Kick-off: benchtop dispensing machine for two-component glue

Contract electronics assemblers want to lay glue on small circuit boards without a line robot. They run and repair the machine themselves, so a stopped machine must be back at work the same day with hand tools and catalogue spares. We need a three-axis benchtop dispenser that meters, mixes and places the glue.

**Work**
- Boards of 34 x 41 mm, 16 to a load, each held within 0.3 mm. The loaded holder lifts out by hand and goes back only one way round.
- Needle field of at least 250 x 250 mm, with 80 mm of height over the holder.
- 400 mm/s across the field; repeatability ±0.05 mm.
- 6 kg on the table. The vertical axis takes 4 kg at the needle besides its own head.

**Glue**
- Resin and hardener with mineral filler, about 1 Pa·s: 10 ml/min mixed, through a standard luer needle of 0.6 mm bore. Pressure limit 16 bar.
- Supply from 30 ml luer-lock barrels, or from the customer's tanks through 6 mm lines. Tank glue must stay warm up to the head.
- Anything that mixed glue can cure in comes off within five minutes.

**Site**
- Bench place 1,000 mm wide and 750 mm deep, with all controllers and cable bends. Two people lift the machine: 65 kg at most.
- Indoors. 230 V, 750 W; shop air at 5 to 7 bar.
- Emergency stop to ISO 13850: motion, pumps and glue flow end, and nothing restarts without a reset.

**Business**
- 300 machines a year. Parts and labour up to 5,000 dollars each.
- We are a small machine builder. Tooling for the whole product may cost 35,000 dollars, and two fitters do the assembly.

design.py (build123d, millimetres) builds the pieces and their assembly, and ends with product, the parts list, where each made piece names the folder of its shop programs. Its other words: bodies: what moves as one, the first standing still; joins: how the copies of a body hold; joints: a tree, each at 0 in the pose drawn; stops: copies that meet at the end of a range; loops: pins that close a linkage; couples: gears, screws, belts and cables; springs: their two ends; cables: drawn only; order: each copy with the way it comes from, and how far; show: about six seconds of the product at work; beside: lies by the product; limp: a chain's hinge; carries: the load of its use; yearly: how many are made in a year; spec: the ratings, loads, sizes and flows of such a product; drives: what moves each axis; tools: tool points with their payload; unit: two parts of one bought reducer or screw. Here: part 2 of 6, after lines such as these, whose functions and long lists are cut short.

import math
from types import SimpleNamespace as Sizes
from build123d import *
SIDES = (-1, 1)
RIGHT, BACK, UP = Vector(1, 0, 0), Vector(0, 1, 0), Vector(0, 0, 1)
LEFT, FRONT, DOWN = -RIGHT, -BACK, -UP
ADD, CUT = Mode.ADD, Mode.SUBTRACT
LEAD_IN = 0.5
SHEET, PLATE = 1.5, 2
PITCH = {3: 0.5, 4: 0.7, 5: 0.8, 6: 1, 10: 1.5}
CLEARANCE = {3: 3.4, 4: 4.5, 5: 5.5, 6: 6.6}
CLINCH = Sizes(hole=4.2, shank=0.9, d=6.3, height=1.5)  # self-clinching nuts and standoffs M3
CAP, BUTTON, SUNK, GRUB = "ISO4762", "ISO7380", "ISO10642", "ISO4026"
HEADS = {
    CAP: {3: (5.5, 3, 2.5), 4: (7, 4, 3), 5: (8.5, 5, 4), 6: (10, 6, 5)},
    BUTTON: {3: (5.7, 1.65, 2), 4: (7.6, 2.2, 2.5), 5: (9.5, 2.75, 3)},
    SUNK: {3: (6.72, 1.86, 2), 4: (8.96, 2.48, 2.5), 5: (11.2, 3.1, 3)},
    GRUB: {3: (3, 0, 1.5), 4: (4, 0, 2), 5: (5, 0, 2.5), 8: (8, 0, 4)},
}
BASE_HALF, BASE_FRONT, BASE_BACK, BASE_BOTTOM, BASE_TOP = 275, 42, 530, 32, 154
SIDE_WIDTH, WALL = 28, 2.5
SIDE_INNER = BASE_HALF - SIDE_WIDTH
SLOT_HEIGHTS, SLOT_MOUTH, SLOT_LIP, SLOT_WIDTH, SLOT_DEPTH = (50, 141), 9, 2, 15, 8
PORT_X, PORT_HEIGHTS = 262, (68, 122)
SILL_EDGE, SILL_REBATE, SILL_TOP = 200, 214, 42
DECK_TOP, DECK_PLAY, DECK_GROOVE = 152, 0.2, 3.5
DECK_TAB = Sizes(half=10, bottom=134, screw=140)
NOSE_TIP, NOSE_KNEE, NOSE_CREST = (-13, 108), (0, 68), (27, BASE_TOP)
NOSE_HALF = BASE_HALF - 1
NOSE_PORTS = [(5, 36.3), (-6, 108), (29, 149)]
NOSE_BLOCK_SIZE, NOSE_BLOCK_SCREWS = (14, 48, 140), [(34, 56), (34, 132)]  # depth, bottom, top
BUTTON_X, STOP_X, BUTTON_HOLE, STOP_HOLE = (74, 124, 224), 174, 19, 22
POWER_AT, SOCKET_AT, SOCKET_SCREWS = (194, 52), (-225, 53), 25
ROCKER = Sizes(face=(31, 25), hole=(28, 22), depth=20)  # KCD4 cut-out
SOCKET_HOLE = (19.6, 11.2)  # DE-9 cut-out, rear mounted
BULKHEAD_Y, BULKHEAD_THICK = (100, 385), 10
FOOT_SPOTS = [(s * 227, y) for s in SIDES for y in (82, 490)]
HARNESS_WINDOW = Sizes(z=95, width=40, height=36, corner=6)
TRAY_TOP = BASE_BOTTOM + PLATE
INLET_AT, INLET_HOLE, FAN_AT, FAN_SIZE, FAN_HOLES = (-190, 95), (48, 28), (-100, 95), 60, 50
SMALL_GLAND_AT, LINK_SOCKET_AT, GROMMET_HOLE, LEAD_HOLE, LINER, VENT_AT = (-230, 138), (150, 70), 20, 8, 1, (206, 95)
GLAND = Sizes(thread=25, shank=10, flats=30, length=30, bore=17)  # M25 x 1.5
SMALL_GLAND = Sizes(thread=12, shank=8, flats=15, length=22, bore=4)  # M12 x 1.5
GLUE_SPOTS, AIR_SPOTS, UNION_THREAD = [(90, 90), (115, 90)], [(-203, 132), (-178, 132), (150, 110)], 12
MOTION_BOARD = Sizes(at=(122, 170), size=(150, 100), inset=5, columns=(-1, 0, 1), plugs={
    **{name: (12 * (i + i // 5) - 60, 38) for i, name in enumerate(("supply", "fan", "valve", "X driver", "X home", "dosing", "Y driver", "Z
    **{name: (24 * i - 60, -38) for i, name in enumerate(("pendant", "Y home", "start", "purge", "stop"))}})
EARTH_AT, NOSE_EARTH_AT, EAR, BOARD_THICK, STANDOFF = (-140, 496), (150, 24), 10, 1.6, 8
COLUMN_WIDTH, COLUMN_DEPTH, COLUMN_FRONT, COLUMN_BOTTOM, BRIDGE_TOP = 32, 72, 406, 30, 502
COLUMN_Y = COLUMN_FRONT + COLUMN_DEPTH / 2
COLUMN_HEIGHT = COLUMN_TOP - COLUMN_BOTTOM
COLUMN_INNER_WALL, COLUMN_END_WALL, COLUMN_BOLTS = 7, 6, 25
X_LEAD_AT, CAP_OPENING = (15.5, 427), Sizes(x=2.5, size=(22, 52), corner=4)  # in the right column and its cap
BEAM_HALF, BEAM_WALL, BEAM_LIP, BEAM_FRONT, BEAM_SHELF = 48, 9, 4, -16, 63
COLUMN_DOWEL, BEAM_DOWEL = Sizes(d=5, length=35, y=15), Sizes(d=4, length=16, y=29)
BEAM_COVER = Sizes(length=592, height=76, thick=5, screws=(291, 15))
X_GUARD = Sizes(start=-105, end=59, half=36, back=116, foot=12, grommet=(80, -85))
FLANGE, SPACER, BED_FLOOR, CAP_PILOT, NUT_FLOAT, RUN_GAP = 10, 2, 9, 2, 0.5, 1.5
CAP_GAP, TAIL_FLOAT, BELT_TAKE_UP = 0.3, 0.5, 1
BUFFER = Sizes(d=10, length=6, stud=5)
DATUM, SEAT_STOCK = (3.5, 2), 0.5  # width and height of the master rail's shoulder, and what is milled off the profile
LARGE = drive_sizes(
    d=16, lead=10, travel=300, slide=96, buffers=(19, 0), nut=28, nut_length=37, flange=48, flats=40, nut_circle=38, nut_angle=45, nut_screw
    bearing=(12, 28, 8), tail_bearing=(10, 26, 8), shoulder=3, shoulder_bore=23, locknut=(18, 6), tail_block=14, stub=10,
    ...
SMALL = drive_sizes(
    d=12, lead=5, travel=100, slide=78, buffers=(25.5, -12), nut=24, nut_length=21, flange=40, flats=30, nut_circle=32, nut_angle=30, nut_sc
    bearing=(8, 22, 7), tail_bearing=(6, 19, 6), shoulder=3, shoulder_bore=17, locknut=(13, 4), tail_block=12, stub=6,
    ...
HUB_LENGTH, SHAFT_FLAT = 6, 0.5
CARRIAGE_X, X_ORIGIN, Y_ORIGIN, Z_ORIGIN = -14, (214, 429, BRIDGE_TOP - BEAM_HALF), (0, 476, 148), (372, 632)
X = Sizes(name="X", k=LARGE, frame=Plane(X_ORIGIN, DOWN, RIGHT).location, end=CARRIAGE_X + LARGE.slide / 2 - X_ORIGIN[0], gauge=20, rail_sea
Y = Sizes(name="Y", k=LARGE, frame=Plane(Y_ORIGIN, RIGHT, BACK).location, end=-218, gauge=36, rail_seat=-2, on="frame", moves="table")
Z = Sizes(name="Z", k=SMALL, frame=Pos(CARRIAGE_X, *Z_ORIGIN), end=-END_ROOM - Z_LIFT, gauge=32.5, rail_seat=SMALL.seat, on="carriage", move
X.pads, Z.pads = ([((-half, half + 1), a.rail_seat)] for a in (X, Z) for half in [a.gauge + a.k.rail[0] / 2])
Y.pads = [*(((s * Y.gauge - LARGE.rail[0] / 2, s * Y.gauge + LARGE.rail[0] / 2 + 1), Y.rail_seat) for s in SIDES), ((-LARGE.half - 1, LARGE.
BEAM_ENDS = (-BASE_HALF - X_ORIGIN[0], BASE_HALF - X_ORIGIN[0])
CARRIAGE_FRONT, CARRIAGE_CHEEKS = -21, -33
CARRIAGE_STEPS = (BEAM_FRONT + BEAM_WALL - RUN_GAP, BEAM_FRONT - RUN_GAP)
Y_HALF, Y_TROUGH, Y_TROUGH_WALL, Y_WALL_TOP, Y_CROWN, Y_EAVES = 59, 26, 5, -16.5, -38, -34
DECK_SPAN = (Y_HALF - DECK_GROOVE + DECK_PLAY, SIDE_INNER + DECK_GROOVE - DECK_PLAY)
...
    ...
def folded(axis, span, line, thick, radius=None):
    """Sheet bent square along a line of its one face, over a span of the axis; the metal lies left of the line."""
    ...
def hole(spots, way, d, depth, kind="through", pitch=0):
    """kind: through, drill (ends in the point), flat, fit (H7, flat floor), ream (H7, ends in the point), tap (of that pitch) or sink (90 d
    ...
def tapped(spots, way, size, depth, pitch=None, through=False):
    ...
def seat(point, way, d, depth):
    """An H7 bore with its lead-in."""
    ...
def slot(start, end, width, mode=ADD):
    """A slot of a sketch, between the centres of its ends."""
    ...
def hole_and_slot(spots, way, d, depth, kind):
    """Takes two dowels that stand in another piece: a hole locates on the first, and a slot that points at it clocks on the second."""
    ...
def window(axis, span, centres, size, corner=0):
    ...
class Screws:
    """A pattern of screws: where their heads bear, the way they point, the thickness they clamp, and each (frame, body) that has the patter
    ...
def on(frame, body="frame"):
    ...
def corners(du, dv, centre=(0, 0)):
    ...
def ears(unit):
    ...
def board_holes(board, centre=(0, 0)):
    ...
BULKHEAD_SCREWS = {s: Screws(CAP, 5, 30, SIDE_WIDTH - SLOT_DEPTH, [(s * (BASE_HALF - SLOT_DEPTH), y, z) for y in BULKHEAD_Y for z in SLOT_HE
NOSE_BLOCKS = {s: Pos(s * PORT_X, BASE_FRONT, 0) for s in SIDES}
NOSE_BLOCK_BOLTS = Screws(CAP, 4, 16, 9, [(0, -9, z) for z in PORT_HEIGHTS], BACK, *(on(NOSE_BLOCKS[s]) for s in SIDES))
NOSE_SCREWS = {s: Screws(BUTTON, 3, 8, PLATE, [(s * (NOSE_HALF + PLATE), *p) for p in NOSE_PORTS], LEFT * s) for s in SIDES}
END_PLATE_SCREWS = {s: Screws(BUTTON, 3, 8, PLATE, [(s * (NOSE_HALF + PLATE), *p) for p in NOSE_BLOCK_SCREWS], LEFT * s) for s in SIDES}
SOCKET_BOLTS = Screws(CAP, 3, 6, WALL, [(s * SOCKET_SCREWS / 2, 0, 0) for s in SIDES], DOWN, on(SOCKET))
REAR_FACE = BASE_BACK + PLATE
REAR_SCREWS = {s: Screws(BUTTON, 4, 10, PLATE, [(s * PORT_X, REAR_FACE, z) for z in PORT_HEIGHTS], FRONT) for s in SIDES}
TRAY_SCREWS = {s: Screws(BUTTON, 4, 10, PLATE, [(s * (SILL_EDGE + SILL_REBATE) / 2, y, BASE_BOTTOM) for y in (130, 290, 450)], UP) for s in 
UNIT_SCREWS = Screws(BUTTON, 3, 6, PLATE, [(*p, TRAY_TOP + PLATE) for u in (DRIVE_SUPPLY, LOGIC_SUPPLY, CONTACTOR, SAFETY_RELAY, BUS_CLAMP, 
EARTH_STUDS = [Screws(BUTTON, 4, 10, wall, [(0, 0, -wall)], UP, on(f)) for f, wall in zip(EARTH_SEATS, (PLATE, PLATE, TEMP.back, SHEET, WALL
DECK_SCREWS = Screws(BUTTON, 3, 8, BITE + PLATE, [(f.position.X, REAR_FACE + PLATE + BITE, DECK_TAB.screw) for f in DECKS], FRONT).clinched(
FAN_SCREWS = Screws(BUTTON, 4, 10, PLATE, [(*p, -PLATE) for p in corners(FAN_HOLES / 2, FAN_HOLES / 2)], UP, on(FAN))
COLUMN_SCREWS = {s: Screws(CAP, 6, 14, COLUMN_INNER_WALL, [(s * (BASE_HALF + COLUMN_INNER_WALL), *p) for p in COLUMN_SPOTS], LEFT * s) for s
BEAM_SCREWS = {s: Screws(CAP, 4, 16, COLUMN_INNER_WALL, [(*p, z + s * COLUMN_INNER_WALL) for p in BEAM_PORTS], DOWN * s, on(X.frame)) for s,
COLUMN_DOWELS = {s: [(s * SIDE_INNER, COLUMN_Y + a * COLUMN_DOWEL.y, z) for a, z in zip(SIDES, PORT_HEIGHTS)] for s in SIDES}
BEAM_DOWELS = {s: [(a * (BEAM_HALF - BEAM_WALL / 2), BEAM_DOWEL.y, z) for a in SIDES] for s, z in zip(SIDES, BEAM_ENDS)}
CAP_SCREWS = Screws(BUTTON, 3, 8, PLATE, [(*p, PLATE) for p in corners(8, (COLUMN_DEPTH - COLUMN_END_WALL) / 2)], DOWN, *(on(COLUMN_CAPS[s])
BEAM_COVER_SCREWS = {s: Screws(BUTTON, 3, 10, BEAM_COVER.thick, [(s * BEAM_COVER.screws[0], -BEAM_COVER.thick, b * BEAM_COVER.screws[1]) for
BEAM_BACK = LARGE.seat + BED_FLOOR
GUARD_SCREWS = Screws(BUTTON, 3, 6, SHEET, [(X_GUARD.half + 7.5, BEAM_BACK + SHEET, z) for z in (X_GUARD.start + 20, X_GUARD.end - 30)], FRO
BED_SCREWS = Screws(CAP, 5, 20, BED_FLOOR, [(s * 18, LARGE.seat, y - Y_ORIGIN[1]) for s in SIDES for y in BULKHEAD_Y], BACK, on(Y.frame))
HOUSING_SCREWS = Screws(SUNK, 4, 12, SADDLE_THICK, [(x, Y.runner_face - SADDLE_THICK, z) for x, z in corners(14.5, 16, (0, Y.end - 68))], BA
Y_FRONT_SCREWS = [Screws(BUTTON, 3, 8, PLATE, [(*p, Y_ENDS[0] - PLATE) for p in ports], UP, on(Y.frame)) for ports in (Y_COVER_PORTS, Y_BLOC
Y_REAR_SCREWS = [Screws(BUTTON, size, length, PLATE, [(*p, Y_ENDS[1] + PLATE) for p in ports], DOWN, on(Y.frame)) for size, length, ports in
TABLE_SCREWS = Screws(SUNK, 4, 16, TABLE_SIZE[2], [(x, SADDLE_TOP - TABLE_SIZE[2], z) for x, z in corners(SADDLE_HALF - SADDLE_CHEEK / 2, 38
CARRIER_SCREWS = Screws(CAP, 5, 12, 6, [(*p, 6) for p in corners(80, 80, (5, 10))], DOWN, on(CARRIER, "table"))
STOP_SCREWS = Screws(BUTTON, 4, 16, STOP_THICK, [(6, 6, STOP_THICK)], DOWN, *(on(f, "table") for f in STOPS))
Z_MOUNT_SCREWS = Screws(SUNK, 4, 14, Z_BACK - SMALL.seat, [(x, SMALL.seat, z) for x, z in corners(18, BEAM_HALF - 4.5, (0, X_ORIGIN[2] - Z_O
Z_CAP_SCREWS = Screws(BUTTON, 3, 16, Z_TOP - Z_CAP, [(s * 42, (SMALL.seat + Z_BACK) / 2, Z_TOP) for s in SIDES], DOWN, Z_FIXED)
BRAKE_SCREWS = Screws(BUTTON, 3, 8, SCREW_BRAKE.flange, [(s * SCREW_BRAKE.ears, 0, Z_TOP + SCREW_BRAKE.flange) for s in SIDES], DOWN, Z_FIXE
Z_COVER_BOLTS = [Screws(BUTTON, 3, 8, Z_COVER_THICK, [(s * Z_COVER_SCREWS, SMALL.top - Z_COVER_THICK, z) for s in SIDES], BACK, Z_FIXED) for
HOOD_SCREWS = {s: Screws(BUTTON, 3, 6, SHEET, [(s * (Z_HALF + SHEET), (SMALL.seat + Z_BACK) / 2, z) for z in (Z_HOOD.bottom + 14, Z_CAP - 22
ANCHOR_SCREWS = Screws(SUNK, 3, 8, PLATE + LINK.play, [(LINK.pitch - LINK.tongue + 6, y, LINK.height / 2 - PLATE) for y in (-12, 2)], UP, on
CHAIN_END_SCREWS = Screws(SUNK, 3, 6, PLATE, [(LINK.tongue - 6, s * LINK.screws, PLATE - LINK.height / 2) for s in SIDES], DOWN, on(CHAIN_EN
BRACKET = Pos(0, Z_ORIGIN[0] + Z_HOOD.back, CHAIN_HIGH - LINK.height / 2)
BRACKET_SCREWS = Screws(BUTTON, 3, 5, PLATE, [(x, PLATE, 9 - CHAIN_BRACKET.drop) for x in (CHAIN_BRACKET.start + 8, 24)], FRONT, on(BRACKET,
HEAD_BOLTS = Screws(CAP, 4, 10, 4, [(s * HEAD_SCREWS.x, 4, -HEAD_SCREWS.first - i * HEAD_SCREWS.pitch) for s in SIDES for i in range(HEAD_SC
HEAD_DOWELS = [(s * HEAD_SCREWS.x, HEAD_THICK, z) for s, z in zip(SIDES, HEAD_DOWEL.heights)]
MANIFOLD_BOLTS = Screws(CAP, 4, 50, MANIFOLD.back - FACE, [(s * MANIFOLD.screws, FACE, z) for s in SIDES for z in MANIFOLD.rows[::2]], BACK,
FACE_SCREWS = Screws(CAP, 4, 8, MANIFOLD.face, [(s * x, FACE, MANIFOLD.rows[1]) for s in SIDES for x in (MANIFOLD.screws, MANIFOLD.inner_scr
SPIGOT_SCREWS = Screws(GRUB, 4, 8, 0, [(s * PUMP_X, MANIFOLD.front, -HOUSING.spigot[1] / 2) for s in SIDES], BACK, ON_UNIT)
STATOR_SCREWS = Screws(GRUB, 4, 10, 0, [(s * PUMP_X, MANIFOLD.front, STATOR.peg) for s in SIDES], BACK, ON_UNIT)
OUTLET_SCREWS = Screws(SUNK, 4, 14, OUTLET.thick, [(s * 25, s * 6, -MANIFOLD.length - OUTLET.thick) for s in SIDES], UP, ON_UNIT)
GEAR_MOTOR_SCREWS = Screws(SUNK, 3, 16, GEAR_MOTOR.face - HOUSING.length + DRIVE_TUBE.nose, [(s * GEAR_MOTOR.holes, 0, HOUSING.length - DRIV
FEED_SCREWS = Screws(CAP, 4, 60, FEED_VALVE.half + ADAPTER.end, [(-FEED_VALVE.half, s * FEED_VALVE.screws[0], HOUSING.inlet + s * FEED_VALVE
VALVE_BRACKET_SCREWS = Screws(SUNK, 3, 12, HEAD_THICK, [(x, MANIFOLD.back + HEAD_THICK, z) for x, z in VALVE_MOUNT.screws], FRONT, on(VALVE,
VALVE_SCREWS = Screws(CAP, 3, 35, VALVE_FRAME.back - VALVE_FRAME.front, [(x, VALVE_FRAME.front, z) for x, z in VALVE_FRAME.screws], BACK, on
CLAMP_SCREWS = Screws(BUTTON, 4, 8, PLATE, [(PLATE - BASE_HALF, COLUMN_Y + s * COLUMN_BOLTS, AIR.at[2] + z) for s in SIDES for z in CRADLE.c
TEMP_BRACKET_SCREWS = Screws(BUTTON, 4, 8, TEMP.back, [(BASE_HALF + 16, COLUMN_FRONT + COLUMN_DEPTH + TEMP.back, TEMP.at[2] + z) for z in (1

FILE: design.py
DOSING_SUPPLY_SCREWS = Screws(BUTTON, 3, 5, PLATE, [(*p, SHEET + PLATE) for p in ears(DOSING_SUPPLY)], DOWN, on(DOSE_BOX)).clinched("Dosing chassis-1", SHEET)
DOSING_BOARD_SCREWS = Screws(BUTTON, 3, 6, BOARD_THICK, [(*p, STANDOFF + BOARD_THICK) for p in board_holes(DOSING_BOARD, DOSING_BOARD.at)], DOWN, on(DOSE_BOX))


# Base

def side_section(hand):
    """One profile for both sides: two T-slots outside, each with a web behind it, a groove for the deck, a sill for feet and floor tray."""
    def xs(a, b):
        return hand * a, hand * b

    with BuildSketch() as section:
        outline([(hand * x, *rest) for x, *rest in [(SILL_REBATE, BASE_BOTTOM), (BASE_HALF, BASE_BOTTOM, 2), (BASE_HALF, BASE_TOP, 2), (SIDE_INNER, BASE_TOP), (SIDE_INNER, SILL_TOP, 2), (SILL_EDGE, SILL_TOP), (SILL_EDGE, TRAY_TOP), (SILL_REBATE, TRAY_TOP)]])
        patch(xs(SIDE_INNER, SIDE_INNER + DECK_GROOVE), (DECK_TOP - PLATE - DECK_PLAY, DECK_TOP + DECK_PLAY), mode=CUT)
        for z in SLOT_HEIGHTS:
            patch(xs(BASE_HALF - SLOT_LIP, BASE_HALF), (z - SLOT_MOUTH / 2, z + SLOT_MOUTH / 2), mode=CUT)
            patch(xs(BASE_HALF - SLOT_DEPTH, BASE_HALF - SLOT_LIP), (z - SLOT_WIDTH / 2, z + SLOT_WIDTH / 2), mode=CUT)
        low, high = PORT_HEIGHTS
        patch(xs(SIDE_INNER + WALL, BASE_HALF - WALL), (low + 4, high - 4), 2, CUT)
        web = SLOT_MOUTH / 2
        for heights in ((BASE_BOTTOM + 4, SLOT_HEIGHTS[0] - web), (SLOT_HEIGHTS[0] + web, low - 4), (high + 4, SLOT_HEIGHTS[1] - web)):
            patch(xs(SIDE_INNER + WALL, BASE_HALF - SLOT_DEPTH - 3), heights, 2, CUT)
    return section.sketch


def side(hand):
    with BuildPart() as p:
        extrude(across("y", BASE_BACK) * side_section(hand), BASE_BACK - BASE_FRONT)
        if hand > 0:
            w = HARNESS_WINDOW
            window("x", (SIDE_INNER, BASE_HALF), [(COLUMN_Y, w.z)], (w.width, w.height), w.corner)
        BULKHEAD_SCREWS[hand].clearance()
        hole(COLUMN_DOWELS[hand], RIGHT * hand, COLUMN_DOWEL.d, SIDE_WIDTH, "fit")
        NOSE_BLOCK_BOLTS.threads(ORIGIN, SIDES.index(hand))
        REAR_SCREWS[hand].threads()
        TRAY_SCREWS[hand].threads(through=SILL_TOP - TRAY_TOP)
        tapped([(x, y, BASE_BOTTOM) for x, y in FOOT_SPOTS if x * hand > 0], UP, 10, SILL_TOP - BASE_BOTTOM, through=True)
    return p.part


def make_left_side():
    return side(-1)


def make_right_side():
    return side(1)


def nose_outline():
    return [(BASE_FRONT, BASE_BOTTOM), (0, BASE_BOTTOM, 3), (*NOSE_KNEE, 3), (*NOSE_TIP, 6), (*NOSE_CREST, 6), (BASE_FRONT, BASE_TOP)]


def nose_section():
    with BuildSketch() as solid:
        outline([(BASE_FRONT + 10, BASE_BOTTOM), *nose_outline()[1:-1], (BASE_FRONT + 10, BASE_TOP)])
    room = offset(solid.sketch, -WALL, mode=Mode.PRIVATE)
    with BuildSketch() as section:
        outline(nose_outline())
        add(room, mode=CUT)
        with Locations(NOSE_PORTS):
            Circle(4.2)
    return section.sketch


def make_nose():
    with BuildPart() as p:
        extrude(across("x", -NOSE_HALF) * nose_section(), 2 * NOSE_HALF)
        window("y", (0, WALL), [POWER_AT], ROCKER.hole, 1.6)
        window("y", (0, WALL), [SOCKET_AT], SOCKET_HOLE, 2.5)
        hole([SLOPE_MIDDLE + RIGHT * x for x in BUTTON_X], -SLOPE_NORMAL, BUTTON_HOLE + 0.25, WALL)
        hole([SLOPE_MIDDLE + RIGHT * STOP_X], -SLOPE_NORMAL, STOP_HOLE + 0.25, WALL)
        SOCKET_BOLTS.clearance(ORIGIN)
        EARTH_STUDS[4].clearance(ORIGIN)
        for s in SIDES:
            NOSE_SCREWS[s].threads()
    return p.part


def make_nose_end_plate():
    with BuildPart() as p:
        with BuildSketch(Plane.YZ):
            outline(nose_outline())
        extrude(amount=PLATE)
        hole([(0, *s) for s in NOSE_PORTS + NOSE_BLOCK_SCREWS], RIGHT, CLEARANCE[3], PLATE)
    return p.part


def make_nose_block():
    depth, bottom, top = NOSE_BLOCK_SIZE
    half = NOSE_HALF - PORT_X
    with BuildPart() as p:
        block((-half, half), (-depth, 0), (bottom, top))
        NOSE_BLOCK_BOLTS.clearance(sunk=depth - NOSE_BLOCK_BOLTS.grip)
        for s in SIDES:
            END_PLATE_SCREWS[s].threads(NOSE_BLOCKS[s])
    return p.part


def make_bulkhead():
    """Joins the sides, bears the deck and carries the Y bed in its notch"""
    top, trough = DECK_TOP - PLATE, Y_ORIGIN[2] - LARGE.seat - BED_FLOOR
    ledge, notch = Y_ORIGIN[2] - 7, Y_TROUGH + Y_TROUGH_WALL + 1
    with BuildPart() as p:
        with BuildSketch(across("y", BULKHEAD_THICK / 2)):
            outline(mirrored([(SIDE_INNER - 3, SILL_TOP), (SIDE_INNER, SILL_TOP + 3), (SIDE_INNER, top), (Y_HALF + 1, top), (Y_HALF + 1, ledge), (notch, ledge), (notch, trough)]))
            for s in SIDES:
                patch((s * 50, s * 226), (SILL_TOP + 12, top - 24), 10, CUT)
            patch((-38, 38), (SILL_TOP + 10, trough - 20), 8, CUT)
        extrude(amount=BULKHEAD_THICK)
        for s in SIDES:
            tapped([(s * SIDE_INNER, 0, z) for z in SLOT_HEIGHTS], LEFT * s, 5, 11.5)
        tapped([(s.X, 0, trough) for s in BED_SCREWS.seats[::2]], DOWN, 5, 12.5)
    return p.part


def make_deck():
    """One half, held in the grooves of a side and of the Y bed. It draws out to the rear once its tab, which earths it, is unscrewed."""
    half = (DECK_SPAN[1] - DECK_SPAN[0]) / 2
    with BuildPart() as p:
        with BuildSketch(across("z", DECK_TOP - PLATE)):
            patch((-half, half), (BASE_FRONT, BASE_BACK), 1)
        extrude(amount=PLATE)
        folded("x", (-DECK_TAB.half, DECK_TAB.half), [(REAR_FACE + PLATE, DECK_TAB.bottom), (REAR_FACE + PLATE, DECK_TOP), (BASE_BACK - 10, DECK_TOP)], PLATE)
        hole([(0, REAR_FACE + PLATE, DECK_TAB.screw)], FRONT, CLEARANCE[3], PLATE)
    return p.part


def make_floor_tray():
    half = SILL_REBATE - 0.5
    with BuildPart() as p:
        with BuildSketch(across("z", BASE_BOTTOM)):
            patch((-half, half), (BASE_FRONT + 0.5, BASE_BACK - 0.5), 3)
            with Locations((0, 70)), GridLocations(14, 0, 24, 1):
                SlotOverall(36, 5, rotation=90, mode=CUT)
        extrude(amount=PLATE)
        for s in SIDES:
            TRAY_SCREWS[s].clearance()
        UNIT_SCREWS.nut_holes()
        EARTH_STUDS[0].clearance(ORIGIN)
        hole([(*s, TRAY_TOP) for s in board_holes(MOTION_BOARD, MOTION_BOARD.at)], DOWN, CLINCH.hole, PLATE, "fit")
    return p.part


def y_arch():
    """The Y housing's end, in the frame of its axis."""
    with BuildSketch() as end:
        with BuildLine():
            ThreePointArc((-Y_HALF, Y_EAVES), (0, Y_CROWN), (Y_HALF, Y_EAVES))
            Polyline((Y_HALF, Y_EAVES), (Y_HALF, Y_ORIGIN[2] - DECK_TOP - DECK_PLAY), (-Y_HALF, Y_ORIGIN[2] - DECK_TOP - DECK_PLAY), (-Y_HALF, Y_EAVES))
        make_face()
    return end.sketch


def make_rear_panel():
    """Closes the base and the Y housing; the decks pass over it"""
    under, (inner, outer) = DECK_TOP - PLATE - DECK_PLAY, DECK_SPAN
    with BuildPart() as p:
        with BuildSketch(across("y", REAR_FACE)):
            patch((-BASE_HALF, BASE_HALF), (BASE_BOTTOM, BASE_TOP), 2)
            with Locations(Pos(0, Y_ORIGIN[2]) * Rot(0, 0, 180)):
                add(y_arch())
            for s, deck in zip(SIDES, DECKS):
                patch((s * (inner - DECK_PLAY), s * Y_HALF), (under, DECK_TOP + DECK_PLAY), mode=CUT)
                patch((s * Y_HALF, s * (outer + DECK_PLAY)), (under, BASE_TOP), mode=CUT)
                patch([deck.position.X + a * (DECK_TAB.half + 1) for a in SIDES], (under - PLATE, BASE_TOP), mode=CUT)
            with Locations(FAN_AT), GridLocations(8, 0, 5, 1):
                SlotOverall(46, 5, rotation=90, mode=CUT)
            with Locations(VENT_AT), GridLocations(9, 0, 8, 1):
                SlotOverall(80, 5, rotation=90, mode=CUT)
        extrude(amount=PLATE)
        window("y", (BASE_BACK, REAR_FACE), [INLET_AT], INLET_HOLE)
        for (x, z), gland in ((SMALL_GLAND_AT, SMALL_GLAND), (LINK_SOCKET_AT, GLAND)):
            hole([(x, REAR_FACE, z)], FRONT, gland.thread + 0.3, PLATE)
        hole([(x, REAR_FACE, z) for x, z in GLUE_SPOTS + AIR_SPOTS], FRONT, UNION_THREAD + 0.3, PLATE)
        for screws in (*REAR_SCREWS.values(), *Y_REAR_SCREWS, FAN_SCREWS, EARTH_STUDS[1]):
            screws.clearance(ORIGIN)
        DECK_SCREWS.nut_holes()
    return p.part


# Bridge

def column_section(hand):
    half = COLUMN_DEPTH / 2
    with BuildSketch() as section:
        outline([(0, -half, 2), (hand * COLUMN_WIDTH, -half, 4), (hand * COLUMN_WIDTH, half, 4), (0, half, 2)])
        patch((hand * COLUMN_INNER_WALL, hand * (COLUMN_WIDTH - WALL)), (COLUMN_END_WALL - half, half - COLUMN_END_WALL), mode=CUT)
        for s in SIDES:
            patch((0, hand * 1.5), (s * COLUMN_BOLTS - 1.5, s * COLUMN_BOLTS + 1.5), mode=CUT)
    return section.sketch


def beam_dowels_in_column(hand):
    """The upper one, then the lower."""
    return [spot(COLUMNS[hand].inverse() * X.frame, *s) for s in BEAM_DOWELS[hand]]


def column(hand):
    frame = COLUMNS[hand]
    with BuildPart() as p:
        extrude(column_section(hand), COLUMN_HEIGHT)
        for screws in (COLUMN_SCREWS[hand], BEAM_SCREWS[hand]):
            hole(*screws.seen(frame, 0, COLUMN_INNER_WALL - COLUMN_WIDTH), HEADS[CAP][screws.size][0] + 0.5, WALL)
            screws.clearance(frame)
        hole([Vector(s) + RIGHT * hand * SIDE_WIDTH - frame.position for s in COLUMN_DOWELS[hand]], RIGHT * hand, COLUMN_DOWEL.d, COLUMN_INNER_WALL, "fit")
        hole_and_slot(beam_dowels_in_column(hand), RIGHT * hand, BEAM_DOWEL.d, COLUMN_INNER_WALL + 1, "fit")
        CAP_SCREWS.threads(frame, SIDES.index(hand))
        BEAM_COVER_SCREWS[hand].threads(frame, through=COLUMN_END_WALL)
        if hand < 0:
            CLAMP_SCREWS.threads(frame, through=COLUMN_INNER_WALL)
        else:
            w = HARNESS_WINDOW
            window("x", (0, COLUMN_INNER_WALL), [(0, w.z - COLUMN_BOTTOM)], (w.width, w.height), w.corner)
            hole([(0, X_LEAD_AT[0], X_LEAD_AT[1] - COLUMN_BOTTOM)], RIGHT, LEAD_HOLE, COLUMN_INNER_WALL)
            TEMP_BRACKET_SCREWS.threads(frame, through=COLUMN_END_WALL)
    return p.part


def make_left_column():
    return column(-1)


def make_right_column():
    return column(1)


def column_cap(open_):
    with BuildPart() as p:
        with BuildSketch():
            RectangleRounded(COLUMN_WIDTH, COLUMN_DEPTH, 3)
            if open_:
                with Locations((CAP_OPENING.x, 0)):
                    RectangleRounded(*CAP_OPENING.size, CAP_OPENING.corner, mode=CUT)
        extrude(amount=PLATE)
        CAP_SCREWS.clearance()
    return p.part


def make_column_cap():
    return column_cap(False)


def make_harness_cap():
    return column_cap(True)


def rail_seats(axis, stock):
    """Adds to a bed's section the shoulder that the master rail is pushed against, and the stock on the faces to be milled."""
    edge = axis.pads[0][0][0]
    patch((edge - DATUM[0], edge + stock), (axis.rail_seat - DATUM[1], axis.rail_seat))
    for xs, y in axis.pads if stock else ():
        patch(xs, (y - stock, y))


def beam_section(stock=0):
    inner, lip = BEAM_HALF - BEAM_WALL, BEAM_HALF - BEAM_LIP
    with BuildSketch() as section:
        patch((-BEAM_HALF, BEAM_HALF), (BEAM_FRONT, BEAM_BACK), 1)
        patch((-BEAM_HALF, 4 - BEAM_HALF), (BEAM_BACK - 2, BEAM_SHELF))  # shelf for the drag chain
        patch((-inner, inner), (BEAM_FRONT, LARGE.seat), mode=CUT)
        patch((-lip, lip), (BEAM_FRONT, BEAM_FRONT + BEAM_WALL), mode=CUT)
        rail_seats(X, stock)
        for s in SIDES:
            patch((s * (inner + 2), s * (BEAM_HALF - 2)), (7, 23), 1, CUT)
    return section.sketch


def bed_holes(axis, rail_wall, floor):
    axis.rail_screws.threads(through=rail_wall)
    for screws in (axis.head_screws, axis.tail_screws):
        screws.clearance(sunk=floor - screws.grip)
    axis.sensor_screws.threads(axis.frame, through=floor)


def belt_way(axis, end, floor):
    """The notch in a bed's floor for motor plate and belt, open toward the bed's end."""
    k = axis.k
    with BuildSketch(across("y", k.seat)) as notch:
        patch((-k.notch, k.notch), (k.block_length - 0.5, end + 10), 3.5)
    extrude(notch.sketch, floor, dir=BACK, mode=CUT)


def make_beam():
    with BuildPart() as p:
        extrude(across("z", BEAM_ENDS[0]) * beam_section(), BEAM_ENDS[1] - BEAM_ENDS[0])
        belt_way(X, BEAM_ENDS[1], BED_FLOOR)
        bed_holes(X, BED_FLOOR, BED_FLOOR)
        for s in SIDES:
            BEAM_SCREWS[s].threads()
            hole(BEAM_DOWELS[s], DOWN * s, BEAM_DOWEL.d, BEAM_DOWEL.length - COLUMN_INNER_WALL + 1, "ream")
        GUARD_SCREWS.threads()
        ANCHOR_SCREWS.threads(X.frame)
    return p.part


def beam_cover_section():
    half, thick = BEAM_COVER.height / 2, BEAM_COVER.thick
    with BuildSketch() as section:
        outline([(0, -half), (0, half), (-2, half), (-thick, half - 7, 8), (-thick, 7 - half, 8), (-2, -half)])
        for s in SIDES:
            patch((-thick, 0.5 - thick), (s * (half - 11), s * (half - 12)), mode=CUT)
        patch((-2, 0), (-9, 9), mode=CUT)
    return section.sketch


def make_beam_cover():
    with BuildPart() as p:
        extrude(across("x", -BEAM_COVER.length / 2) * beam_cover_section(), BEAM_COVER.length)
        for s in SIDES:
            BEAM_COVER_SCREWS[s].clearance()
    return p.part


def nut_seat(axis):
    """The nut floats in its bore, and is tightened where the screw puts it."""
    k, mouth = axis.k, [(0, 0, axis.end)]
    hole(mouth, DOWN, k.d + 2, k.slide)
    hole(mouth, DOWN, k.nut + NUT_FLOAT, k.nut_length + 1, "flat")
    hole(mouth, DOWN, k.nut + NUT_FLOAT + 2 * LEAD_IN, LEAD_IN, "sink")
    axis.nut_screws.threads()


def make_x_carriage():
    """Its cheeks reach through the slots above and below the beam's cover"""
    body, neck, gap = BEAM_HALF - BEAM_WALL - RUN_GAP, BEAM_HALF - BEAM_LIP - RUN_GAP, BEAM_COVER.height / 2 + RUN_GAP
    inner, outer = CARRIAGE_STEPS
    with BuildPart() as p:
        with BuildSketch(across("z", X.end - LARGE.slide)):
            outline(mirrored([(body, X.runner_face), (body, inner), (neck, inner), (neck, outer), (BEAM_HALF, outer), (BEAM_HALF, CARRIAGE_CHEEKS), (gap, CARRIAGE_CHEEKS), (gap, CARRIAGE_FRONT)]))
        extrude(amount=LARGE.slide)
        nut_seat(X)
        X.runner_screws.clearance(sunk=X.runner_face - X.runner_screws.grip - CARRIAGE_FRONT)
        Z_MOUNT_SCREWS.threads(X.frame)
        X.flag_screws.threads(X.frame)
    return p.part


def make_x_motor_guard():
    g, relief = X_GUARD, 2 * SHEET + 0.5
    with BuildPart() as p:
        folded("z", (g.start + relief, g.end - relief), [(g.half + g.foot, BEAM_BACK + SHEET), (g.half, BEAM_BACK + SHEET), (g.half, g.back), (-g.half, g.back), (-g.half, BEAM_BACK + 0.5)], SHEET)
        folded("x", (relief - g.half, g.half - relief), [(BEAM_BACK + 0.5, g.start), (g.back, g.start), (g.back, g.end), (BEAM_BACK + 0.5, g.end)], SHEET)
        window("y", (g.back - SHEET, g.back), [(0, g.start + 20 + 10 * i) for i in range(8)], (44, 4), 1.9)
        hole([(-g.half, *g.grommet)], RIGHT, GROMMET_HOLE, SHEET)
        GUARD_SCREWS.clearance()
    return p.part


# Pieces that the axes share

def buffer_threads(k, z, way):
    tapped([(*s, z) for s in k.buffer_spots], way, 3, BUFFER.stud + 1)


def head_block(axis):
    """Takes the screw's thrust on two rows of screws; the large one has a toe for the second row."""
    k, face = axis.k, axis.k.block_length
    with BuildPart() as p:
        block((-k.half, k.half), (k.top + (k is SMALL), k.seat), (0, face))
        if k.toe:
            block((-k.half, k.half), (k.seat - k.toe[1], k.seat), (-k.toe[0], 0))
        hole([(0, 0, face)], DOWN, k.shoulder_bore, face)
        seat((0, 0, face), DOWN, k.bearing[1], face - k.shoulder)
        for screws in (axis.cap_screws, axis.plate_screws, axis.head_screws):
            screws.threads()
        buffer_threads(k, 0, UP)
    return p.part


def bearing_cap(axis):
    """Its pilot clamps the outer rings of the bearing pair."""
    k, (half_x, half_y, thick) = axis.k, axis.k.cap
    with BuildPart() as p:
        with BuildSketch(across("z", k.cap_top)):
            RectangleRounded(2 * half_x, 2 * half_y, 3)
        extrude(amount=-thick)
        pin((0, 0, k.pair_end), UP, k.bearing[1] - 0.05, k.cap_top - k.pair_end)
        hole([(0, 0, k.pair_end)], UP, k.shoulder_bore, k.cap_top - k.pair_end)
        hole([(*s, k.cap_top - thick) for s in corners(*k.cap_holes)], UP, CLEARANCE[k.plate_screw], thick)
    return p.part


def make_bearing_cap():
    return bearing_cap(X)


def make_z_bearing_cap():
    return bearing_cap(Z)


def make_bearing_block():
    return head_block(X)


def make_z_bearing_block():
    return head_block(Z)


def tail_block(axis, section, cover_screws=None):
    """Its bearing floats, for the screw to grow when warm."""
    k = axis.k
    with BuildPart() as p:
        with BuildSketch(across("z", -k.thread - k.tail_block)):
            outline(section)
        extrude(amount=k.tail_block)
        hole([(0, 0, -k.thread)], DOWN, k.tail_bearing[1] - 4, k.tail_block)
        seat((0, 0, -k.thread), DOWN, k.tail_bearing[1], k.tail_bearing[2] + 1 + TAIL_FLOAT)
        axis.tail_screws.threads()
        buffer_threads(k, -k.thread, DOWN)
        if cover_screws:
            cover_screws.threads()
    return p.part


def make_x_tail_block():
    return tail_block(X, mirrored([(LARGE.half, LARGE.seat), (LARGE.half, LARGE.top)]))

def make_y_tail_block():
    return tail_block(Y, mirrored([(LARGE.half, LARGE.seat), (LARGE.half, Y_WING, 7), (50, Y_WING), (50, LARGE.top)]), Y_FRONT_SCREWS[1])


def make_z_tail_block():
    foot, wing = SMALL.tail_x + 5, SMALL.seat - SMALL.rail[1] - 2
    return tail_block(Z, mirrored([(foot, SMALL.seat), (foot, wing, 6.5), (SMALL.half, wing), (SMALL.half, SMALL.top)]), Z_COVER_BOLTS[1])


def motor_plate(axis, foot):
    """Carries the motor. It lies flat on the bearing block and slides in its slots to tighten the belt; a key reaches its screws with the belt on."""
    k, face = axis.k, axis.k.block_length
    with BuildPart() as p:
        with BuildSketch(across("z", face)):
            outline(mirrored(foot))
            with Locations(k.plate_holes):
                SlotCenterToCenter(2 * BELT_TAKE_UP, k.slot, rotation=90, mode=CUT)
        extrude(amount=k.plate)
        seat((0, k.centres, face), UP, k.pilot, k.plate)
        axis.motor_screws.threads(through=k.plate)
    return p.part


def make_motor_plate():
    k, half = LARGE, LARGE.motor / 2 + 1
    neck = k.centres - half + BELT_TAKE_UP
    return motor_plate(X, [(k.plate_half, k.cap[1] + BELT_TAKE_UP + 0.5, 2), (k.plate_half, neck, 6), (half, neck), (half, k.centres + half, 3)])


def make_z_motor_plate():
    k, fork = SMALL, [v + BELT_TAKE_UP + 0.5 for v in SMALL.cap[:2]]
    return motor_plate(Z, [(k.plate_half, k.centres + k.motor / 2 + 1, 3), (k.plate_half, k.top + 2, 2), (fork[0], k.top + 2, 1), (*fork, 3)])


def make_sensor_flag():
    with BuildPart() as p:
        folded("y", (0, FLAG.width), [(0, FLAG.blade), (0, 0), (FLAG.foot, 0)], SHEET)
        X.flag_screws.clearance()
    return p.part


# Y axis

def y_bed_section(stock=0):
    """The walls show above the deck; the trough for the screw lies under it"""
    deck, under = Y_ORIGIN[2] - DECK_TOP, LARGE.seat + BED_FLOOR
    groove = [(Y_HALF, deck + PLATE + DECK_PLAY), (Y_HALF - DECK_GROOVE, deck + PLATE + DECK_PLAY), (Y_HALF - DECK_GROOVE, deck - DECK_PLAY), (Y_HALF, deck - DECK_PLAY)]
    with BuildSketch() as section:
        outline(mirrored([(Y_TROUGH + Y_TROUGH_WALL, under, 1), (Y_TROUGH + Y_TROUGH_WALL, 6, 1), (Y_HALF, 6), *groove, (Y_HALF, Y_WALL_TOP)]))
        outline(mirrored([(Y_TROUGH, LARGE.seat), (Y_TROUGH, Y.rail_seat), (Y_HALF - 6, Y.rail_seat), (Y_HALF - 6, -8), (Y_HALF - 3, -11), (Y_HALF - 3, Y_WALL_TOP)]), CUT)
        rail_seats(Y, stock)
    return section.sketch


def make_y_bed():
    with BuildPart() as p:
        extrude(across("z", Y_ENDS[0]) * y_bed_section(), Y_ENDS[1] - Y_ENDS[0])
        belt_way(Y, Y_ENDS[1], BED_FLOOR)
        bed_holes(Y, 6 - Y.rail_seat, BED_FLOOR)
        BED_SCREWS.clearance()
        Y_REAR_SCREWS[1].threads()
        hole([Y_LEAD_HOLE], BACK, LEAD_HOLE, BED_FLOOR)
    return p.part


def y_cover_section():
    skirt = Y.runner_face - SADDLE_THICK - 1.2
    with BuildSketch() as section:
        add(y_arch())
        patch((-Y_HALF, Y_HALF), (skirt, 0), mode=CUT)
        with BuildLine():
            ThreePointArc((-50, Y_EAVES + 1.4), (0, Y_CROWN + WALL), (50, Y_EAVES + 1.4))
            Polyline((50, Y_EAVES + 1.4), (50, skirt), (-50, skirt), (-50, Y_EAVES + 1.4))
        make_face(mode=CUT)
    return section.sketch


def make_y_cover():
    with BuildPart() as p:
        extrude(across("z", Y_ENDS[0]) * y_cover_section(), Y_ENDS[1] - Y_ENDS[0])
        Y_FRONT_SCREWS[0].threads()
        Y_REAR_SCREWS[0].threads()
    return p.part


def make_y_end_plate():
    edge = DECK_SPAN[0] - DECK_PLAY
    with BuildPart() as p:
        with BuildSketch(across("z", Y_ENDS[0] - PLATE)):
            add(y_arch())
            patch((-edge, edge), (-6, 0))
        extrude(amount=PLATE)
        for screws in Y_FRONT_SCREWS:
            screws.clearance()
    return p.part


def make_y_saddle():
    inner = SADDLE_HALF - SADDLE_CHEEK
    with BuildPart() as p:
        with BuildSketch(across("z", Y.end - LARGE.slide)):
            outline(mirrored([(SADDLE_HALF, Y.runner_face), (SADDLE_HALF, SADDLE_TOP), (inner, SADDLE_TOP), (inner, Y.runner_face - SADDLE_THICK)]))
        extrude(amount=LARGE.slide)
        Y.runner_screws.clearance(sunk=SADDLE_THICK - Y.runner_screws.grip)
        HOUSING_SCREWS.clearance()
        TABLE_SCREWS.threads()
    return p.part


def make_y_nut_housing():
    """Narrow between the runners, and wide in the trough, where it meets the buffers"""
    with BuildPart() as p:
        with BuildSketch(across("z", Y.end - LARGE.slide)):
            outline(mirrored([(NUT_HOUSING_HALF, Y.runner_face), (NUT_HOUSING_HALF, Y_WING), (LARGE.half, Y_WING), (LARGE.half, NUT_HOUSING_FOOT)]))
        extrude(amount=LARGE.slide)
        nut_seat(Y)
        HOUSING_SCREWS.threads()
        Y.flag_screws.threads(Y.frame)
    return p.part


def make_table():
    with BuildPart() as p:
        with BuildSketch():
            RectangleRounded(*TABLE_SIZE[:2], 3)
        extrude(amount=TABLE_SIZE[2])
        TABLE_SCREWS.clearance(TABLE)
        CARRIER_SCREWS.threads(TABLE, through=TABLE_SIZE[2])
        hole([spot(TABLE.inverse() * CARRIER, *s) for s in TRAY_PIN.spots], DOWN, TRAY_PIN.d, TABLE_SIZE[2], "fit")
    return p.part


def make_carrier():
    (width, depth, thick), (mouth, slope, deep) = CARRIER_SIZE, CARRIER_NOTCH
    with BuildPart() as p:
        with BuildSketch():
            RectangleRounded(width, depth, 2)
            for turn, edge in ((0, depth / 2), (90, width / 2), (180, depth / 2), (270, width / 2)):
                with Locations(Rot(0, 0, turn)):
                    outline(mirrored([(mouth / 2, edge), (mouth / 2 - slope, edge - deep, 7)]), CUT)
        extrude(amount=thick)
        CARRIER_SCREWS.clearance(sunk=thick - CARRIER_SCREWS.grip)
        hole([(*s, thick) for s in TRAY_PIN.spots], DOWN, TRAY_PIN.d + 0.5, thick)
        for i in range(len(STOPS)):
            STOP_SCREWS.threads(CARRIER, i, through=thick)
    return p.part


POCKET_SPOTS = [((i - (POCKETS - 1) / 2) * POCKET_PITCH[0], (j - (POCKETS - 1) / 2) * POCKET_PITCH[1]) for j in range(POCKETS) for i in range(POCKETS)]


def make_work_tray():
    """A hole and a slot in its underside take the table's pins, one way round only."""
    first, second = map(Vector, TRAY_PIN.spots)
    way, fit = (second - first).normalized(), TRAY_PIN.d + TRAY_PIN.play
    top, span = TRAY_SIZE[2], [(POCKETS - 1) * pitch + size for pitch, size in zip(POCKET_PITCH, POCKET)]
    with BuildPart() as p:
        with BuildSketch():
            RectangleRounded(*TRAY_SIZE[:2], 4)
        extrude(amount=top)
        with BuildSketch(across("z", top)) as nests:
            with Locations(POCKET_SPOTS):
                Rectangle(*POCKET)
            with GridLocations(POCKET_PITCH[0], 0, POCKETS, 1):
                Rectangle(FINGER_WAYS[0], span[1])
            with GridLocations(0, POCKET_PITCH[1], 1, POCKETS):
                Rectangle(span[0] + 20, FINGER_WAYS[1])
            fillet(nests.vertices(), 2.6)
        extrude(amount=-POCKET_DEPTH, mode=CUT)
        hole([(*c, top) for s in POCKET_SPOTS for c in corners(POCKET[0] / 2 - 1, POCKET[1] / 2 - 1, s)], DOWN, 5, POCKET_DEPTH + 2, "flat")
        with BuildSketch():
            slot(second - way, second + way, fit)
        extrude(amount=TRAY_PIN.depth, mode=CUT)
        hole([first], UP, fit, TRAY_PIN.depth, "ream")
        hole([first], UP, fit + 2 * LEAD_IN, LEAD_IN, "sink")
    return p.part


def make_corner_stop():
    with BuildPart() as p:
        with BuildSketch():
            outline([(0, 0, 2), (STOP_LEG, 0, 1), (STOP_LEG, STOP_WIDTH), (STOP_WIDTH, STOP_WIDTH, STOP_CORNER), (STOP_WIDTH, STOP_LEG), (0, STOP_LEG, 1)])
        extrude(amount=STOP_THICK)
        chamfer([e for e in p.edges().group_by(Axis.Z)[-1] if min(e.center().X, e.center().Y) > STOP_WIDTH - 0.1], STOP_LEAD_IN)
        STOP_SCREWS.clearance()
    return p.part


# Z axis

def z_body_section(stock=0):
    with BuildSketch() as section:
        outline(mirrored([(Z_HALF, Z_BACK, 1), (Z_HALF, Z_WALL_FRONT), (Z_HALF - 3, Z_WALL_FRONT), (Z_HALF - 3, SMALL.seat)]))
        rail_seats(Z, stock)
    return section.sketch


def make_z_body():
    floor = Z_BACK - SMALL.seat
    with BuildPart() as p:
        extrude(across("z", Z_BOTTOM) * z_body_section(), Z_CAP - Z_BOTTOM)
        belt_way(Z, Z_CAP, floor)
        bed_holes(Z, floor, floor)
        Z_MOUNT_SCREWS.clearance()
        Z_CAP_SCREWS.threads()
        for s in SIDES:
            HOOD_SCREWS[s].threads()
    return p.part


def make_z_top_cap():
    """The slide's cheeks rise through the notches in its front corners."""
    with BuildPart() as p:
        with BuildSketch(across("z", Z_CAP)):
            outline(mirrored([(Z_HALF, Z_BACK, 1), (Z_HALF, Z_WALL_FRONT, 1), (Z_COVER_HALF, Z_WALL_FRONT, 2.6), (Z_COVER_HALF, SMALL.top, 1)]))
        extrude(amount=Z_TOP - Z_CAP)
        Z_CAP_SCREWS.clearance()
        Z_COVER_BOLTS[0].threads()
        BRAKE_SCREWS.threads(through=Z_TOP - Z_CAP)
        hole([(0, 0, Z_TOP)], DOWN, SMALL.stub + 2, Z_TOP - Z_CAP)
    return p.part


def make_z_cover():
    with BuildPart() as p:
        with BuildSketch(across("y", SMALL.top)):
            patch((-Z_COVER_HALF, Z_COVER_HALF), (Z_BOTTOM, Z_TOP), 1)
        extrude(amount=Z_COVER_THICK)
        for screws in Z_COVER_BOLTS:
            screws.clearance()
    return p.part


def make_z_slide():
    """Its cheeks pass beside the cover and run on upward under the head plate."""
    boss, body, gap, wall = Z.gauge - SMALL.runner[0] / 2 - 0.5, Z_HALF - 3 - RUN_GAP, Z_COVER_HALF + RUN_GAP, Z_WALL_FRONT - RUN_GAP
    bottom = Z.end - SMALL.slide
    with BuildPart() as p:
        with BuildSketch(across("z", bottom)):
            outline(mirrored([(boss, SMALL.seat - 1), (boss, Z.runner_face), (body, Z.runner_face), (body, wall), (SLIDE_HALF, wall), (SLIDE_HALF, SLIDE_CHEEKS), (gap, SLIDE_CHEEKS), (gap, SLIDE_FRONT)]))
        extrude(amount=SMALL.slide)
        for s in SIDES:
            block((s * gap, s * SLIDE_HALF), (SLIDE_CHEEKS, wall), (Z.end, SLIDE_TOP))
        nut_seat(Z)
        Z.runner_screws.clearance(sunk=Z.runner_face - Z.runner_screws.grip - SLIDE_CHEEKS)
        HEAD_BOLTS.threads(Z.frame)
        hole([spot(Z.frame.inverse() * HEAD, *s) for s in HEAD_DOWELS], BACK, HEAD_DOWEL.d, HEAD_DOWEL.length - HEAD_DOWEL.proud + 1, "ream")
        Z.flag_screws.threads(Z.frame)
    return p.part


def make_z_motor_hood():
    h, outer, relief = Z_HOOD, Z_HALF + SHEET, 2 * SHEET + 0.5
    with BuildPart() as p:
        folded("z", (h.bottom, Z_TOP - relief), [(outer, Z_BACK - h.lap), (outer, h.back), (-outer, h.back), (-outer, Z_BACK - h.lap)], SHEET)
        folded("x", (relief - outer, outer - relief), [(h.back, Z_TOP - 20), (h.back, Z_TOP), (Z_BACK + 0.5, Z_TOP)], SHEET)
        window("x", (-outer, outer), [(h.vent_y, h.vent_start + i * h.vent_pitch) for i in range(h.vents)], h.vent, 1.9)
        for s in SIDES:
            HOOD_SCREWS[s].clearance()
        BRACKET_SCREWS.nut_holes(Z.frame)
        hole([(*BRAKE_LEAD_AT, Z_TOP)], DOWN, LEAD_HOLE, SHEET)
    return p.part


def make_chain_bracket():
    """Takes the chain's moving end and the unions of the glue hoses"""
    b = CHAIN_BRACKET
    with BuildPart() as p:
        folded("x", (b.start, b.end), [(b.depth, 0), (0, 0), (0, -b.drop)], PLATE)
        BRACKET_SCREWS.clearance()
        CHAIN_END_SCREWS.nut_holes(BRACKET)
        hole([(x, y, 0) for x, y in b.unions], DOWN, CLEARANCE[4], PLATE)
    return p.part


# Head

def make_head_plate():
    low, high = (spot(HEAD.inverse() * PUMP_UNIT, MANIFOLD.half, 0, z) for z in (-MANIFOLD.length - 6, 0))
    with BuildPart() as p:
        with BuildSketch(across("y", HEAD_THICK)):
            outline([(-HEAD_HALF, 0, 6), (-HEAD_HALF, -266, 6), (-44, -298, 8), (-44, -HEAD_HEIGHT, 3), (59, -HEAD_HEIGHT, 4), (low.X, low.Z, 8), (high.X, high.Z, 3), (72, -133, 4), (HEAD_HALF, -126, 8), (HEAD_HALF, 0, 6)])
        extrude(amount=HEAD_THICK)
        chamfer(p.faces().sort_by(Axis.Y)[0].edges(), HEAD_CHAMFER)
        HEAD_BOLTS.clearance(sunk=HEAD_THICK - HEAD_BOLTS.grip)
        MANIFOLD_BOLTS.threads(HEAD, through=HEAD_THICK)
        tapped([(x, 0, z) for x, z in SPARE_HOLES], BACK, 4, HEAD_THICK, through=True)
        VALVE_BRACKET_SCREWS.clearance(HEAD)
        hole_and_slot(HEAD_DOWELS, FRONT, HEAD_DOWEL.d, HEAD_DOWEL_ROOM, "ream")
    return p.part


SENSOR_GROOVE = [*((s * PRESSURE_SENSOR.x, PRESSURE_SENSOR.z) for s in SIDES), (0, PRESSURE_SENSOR.join), (0, PRESSURE_SENSOR.groove[0])]


def make_manifold():
    """Holds both stators. Resin and hardener keep their own passages down to the mixer, each with a pressure sensor under the face plate."""
    m, (spigot, deep), ps = MANIFOLD, HOUSING.spigot, PRESSURE_SENSOR
    with BuildPart() as p:
        block((-m.half, m.half), (m.front, m.back), (-m.length, 0))
        with BuildSketch(across("y", m.front)):
            for start, end in zip(SENSOR_GROOVE, SENSOR_GROOVE[1:]):
                slot(start, end, ps.groove[0])
        extrude(amount=-ps.groove[1], mode=CUT)
        ports = [(s * ps.x, m.front, ps.z) for s in SIDES]
        hole(ports, BACK, m.passage, -m.front, "drill")
        hole(ports, BACK, *ps.pocket, "flat")
        hole(ports, BACK, ps.thread - 1, ps.floor - m.front, "flat")
        hole(ports, BACK, ps.thread, ps.pocket[1] + ps.shank + 1.5, "tap", 1)
        for s in SIDES:
            top = (s * PUMP_X, 0, 0)
            hole([top], DOWN, 8, 2 - m.cross, "drill")
            hole([top], DOWN, STATOR.d, deep + STATOR.length, "fit")
            seat(top, DOWN, spigot, deep + SPIGOT_SEAL.gap)
            hole([(s * m.half, 0, m.cross)], LEFT * s, 5 - PITCH[5], m.half - m.outlet, "drill")
            hole([(s * m.half, 0, m.cross)], LEFT * s, 5, 6.5, "tap", PITCH[5])
        hole([(s * m.outlet, 0, -m.length) for s in SIDES], UP, m.passage, m.length + m.cross + 1, "drill")
        for pegs, bore in ((SPIGOT_SCREWS, spigot), (STATOR_SCREWS, STATOR.d)):
            pegs.threads(through=-m.front - bore / 2 + 0.5)
        MANIFOLD_BOLTS.clearance()
        FACE_SCREWS.threads()
        OUTLET_SCREWS.threads()
    return p.part


def make_face_plate():
    with BuildPart() as p:
        with BuildSketch(across("y", MANIFOLD.front)):
            patch((-MANIFOLD.half, MANIFOLD.half), (-MANIFOLD.length, 0), 1)
        extrude(amount=MANIFOLD.face)
        MANIFOLD_BOLTS.clearance()
        FACE_SCREWS.clearance()
    return p.part


def make_outlet_plate():
    o, top = OUTLET, -MANIFOLD.length
    with BuildPart() as p:
        block((-o.half, o.half), (-o.depth, o.depth), (top - o.thick, top))
        block((-o.boss, o.boss), (-o.depth, o.depth), (top - o.height, top - o.thick))
        tapped([(0, 0, top - o.height)], UP, o.thread, o.height, 1, through=True)
        OUTLET_SCREWS.clearance()
    return p.part


MIXER_NUT_SHANK = OUTLET.height + 1 - MIXER.flange[1]


def make_mixer_nut():
    """Knurled; presses the mixer's flange on the manifold."""
    n, t, top = MIXER_NUT, OUTLET.thread, MIXER_NUT_SHANK
    with BuildPart() as p:
        turned([(0, -n.length), (n.d - 2, -n.length), (n.d, 1 - n.length), (n.d, -1), (n.d - 2, 0), (t - 1.6, 0), (t - 1.6, 2), (t, 2), (t, top - 0.7), (t - 1.4, top), (0, top)])
        hole([(0, 0, top)], DOWN, MIXER.neck + 0.2, top + n.length)
    return p.part


BLEED_SEAT = HOUSING.recess[2] - HOUSING.depth / 2


def make_pump_housing():
    """Ports on both sides, so that it serves left and right."""
    h, (spigot, deep) = HOUSING, HOUSING.spigot
    with BuildPart() as p:
        with BuildSketch():
            RectangleRounded(h.width, h.depth, 3)
        extrude(amount=h.length)
        pin((0, 0, 0), DOWN, spigot - 0.03, deep)
        window("y", (-h.depth / 2, BLEED_SEAT), [(0, h.inlet)], h.recess[:2], 2.6)
        hole([(0, -spigot / 2, -deep / 2)], BACK, *PEG_POCKET, "flat")
        hole([(0, 0, -deep)], UP, h.chamber, deep + h.chamber_top, "drill")
        hole([(0, 0, h.chamber_top)], UP, PUMP_BEARING[1], h.bearing_top + h.shim - h.chamber_top, "fit")
        hole([(0, 0, h.length)], DOWN, 10.5, h.length - h.bearing_top)
        hole([(0, 0, h.length)], DOWN, 16, h.length - h.bearing_top - 4, "flat")
        hole([(0, 0, h.length)], DOWN, h.thread - 1, DRIVE_TUBE.nose + 4, "flat")
        hole([(0, 0, h.length)], DOWN, h.thread, DRIVE_TUBE.nose + 1.5, "tap", 1)
        tapped([(h.width / 2, 0, h.inlet)], LEFT, FEED_THREAD, h.width, 1, through=True)
        tapped([(0, BLEED_SEAT, h.inlet)], BACK, 5, 1 - BLEED_SEAT - h.chamber / 2, through=True)
        for i, frame in enumerate(PUMPS):
            FEED_SCREWS.threads(frame, i)
        hole([(0, -h.depth / 2, h.access)], BACK, 4, h.depth / 2 - 7)
    return p.part


def make_pump_shaft():
    s, under = PUMP_SHAFT, HOUSING.bearing_top - 2 * PUMP_BEARING[2]
    with BuildPart() as p:
        turned([(0, s.bottom), (s.d - 1, s.bottom), (s.d, s.bottom + 1), (s.d, under - s.collar[1]), (s.collar[0], under - s.collar[1]), (s.collar[0], under), (s.d, under), (s.d, s.top - LEAD_IN), (s.d - 1, s.top), (0, s.top)])
        block((-s.d, s.d), (-s.d, SHAFT_FLAT - s.d / 2), (HOUSING.access - 4, s.top), CUT)
        hole([(0, -s.d / 2, PUMP_LINK.pins[1])], BACK, PUMP_LINK.pin_hole, s.d)
    return p.part


LINK_SPAN = PUMP_LINK.pins[1] - PUMP_LINK.pins[0]


def make_pump_link():
    """A loose pin joint at each end takes the torque either way and lets the rotor orbit"""
    k, length = PUMP_LINK, LINK_SPAN + 2 * PUMP_LINK.ends
    with BuildPart() as p:
        turned([(0, -k.ends), (k.d - 1, -k.ends), (k.d, LEAD_IN - k.ends), (k.d, length - k.ends - LEAD_IN), (k.d - 1, length - k.ends), (0, length - k.ends)])
        hole([(0, 0, length - k.ends)], DOWN, k.bore, length)
        hole([(0, -k.d / 2, z) for z in (0, LINK_SPAN)], BACK, k.pin, k.d, "fit")
    return p.part


def make_drive_tube():
    t, low, thread_d = DRIVE_TUBE, HOUSING.length, HOUSING.thread
    top = low + t.length
    with BuildPart() as p:
        turned([(0, low - t.nose), (thread_d - 1.4, low - t.nose), (thread_d, low - t.nose + 0.7), (thread_d, low - 2), (thread_d - 1.6, low - 2), (thread_d - 1.6, low), (t.d, low), (t.d, top), (0, top)])
        hole([(0, 0, top)], DOWN, t.bore, top - GEAR_MOTOR.face, "flat")
        hole([(0, 0, top)], DOWN, t.thread, DRIVE_CAP.spigot + 2, "tap", 1)
        hole([(0, 0, low - t.nose)], UP, GEAR_MOTOR.pilot[0], GEAR_MOTOR_SCREWS.grip, "fit")
        GEAR_MOTOR_SCREWS.clearance()
    return p.part


def make_drive_cap():
    c, t = DRIVE_CAP, DRIVE_TUBE.thread
    with BuildPart() as p:
        turned([(0, -c.spigot), (t - 1.4, -c.spigot), (t, 0.7 - c.spigot), (t, -2), (t - 1.6, -2), (t - 1.6, 0), (c.d, 0), (c.d, c.length - 1), (c.d - 2, c.length), (0, c.length)])
        for z in (2, 7):
            turned([(c.d - 2.4, z), (c.d, z), (c.d, z + 2), (c.d - 2.4, z + 2)], CUT)
        tapped([(0, 0, c.length)], DOWN, c.socket, c.length + c.spigot, 1, through=True)
    return p.part


def make_inlet_adapter():
    """Stands between the feed valve and the pump, with an O-ring in each end; two screws pass through both."""
    a, v, seal = ADAPTER, FEED_VALVE, FEED_SEAL
    with BuildPart() as p:
        block((v.half, a.end), (-v.depth, v.depth), (HOUSING.inlet - a.half, HOUSING.inlet + a.half))
        hole([(a.end, 0, HOUSING.inlet)], LEFT, a.bore, a.end - v.half)
        hole([(a.end, s.Y, s.Z) for s in FEED_SCREWS.seats], LEFT, CLEARANCE[4], a.end - v.half)
        for x, way in ((v.half, RIGHT), (a.end, LEFT)):
            hole([(x, 0, HOUSING.inlet)], way, seal.bore + 2 * seal.cord, seal.depth, "flat")
    return p.part


def make_valve_bracket():
    """Stays on the head plate; its two pins locate the valve."""
    v, thick = VALVE_FRAME, MANIFOLD.back - VALVE_FRAME.back
    with BuildPart() as p:
        with BuildSketch(across("y", MANIFOLD.back)):
            outline([(-23, 39), (11, 39), (11, v.top - 3), (-v.half, v.top - 3), (-v.half, 79, 1), (-23, 79)])
        extrude(amount=thick)
        VALVE_BRACKET_SCREWS.threads(through=thick)
        VALVE_SCREWS.threads(through=thick)
        hole([(x, v.back, z) for x, z in VALVE_MOUNT.pins], BACK, VALVE_MOUNT.pin[0], thick, "fit")
    return p.part
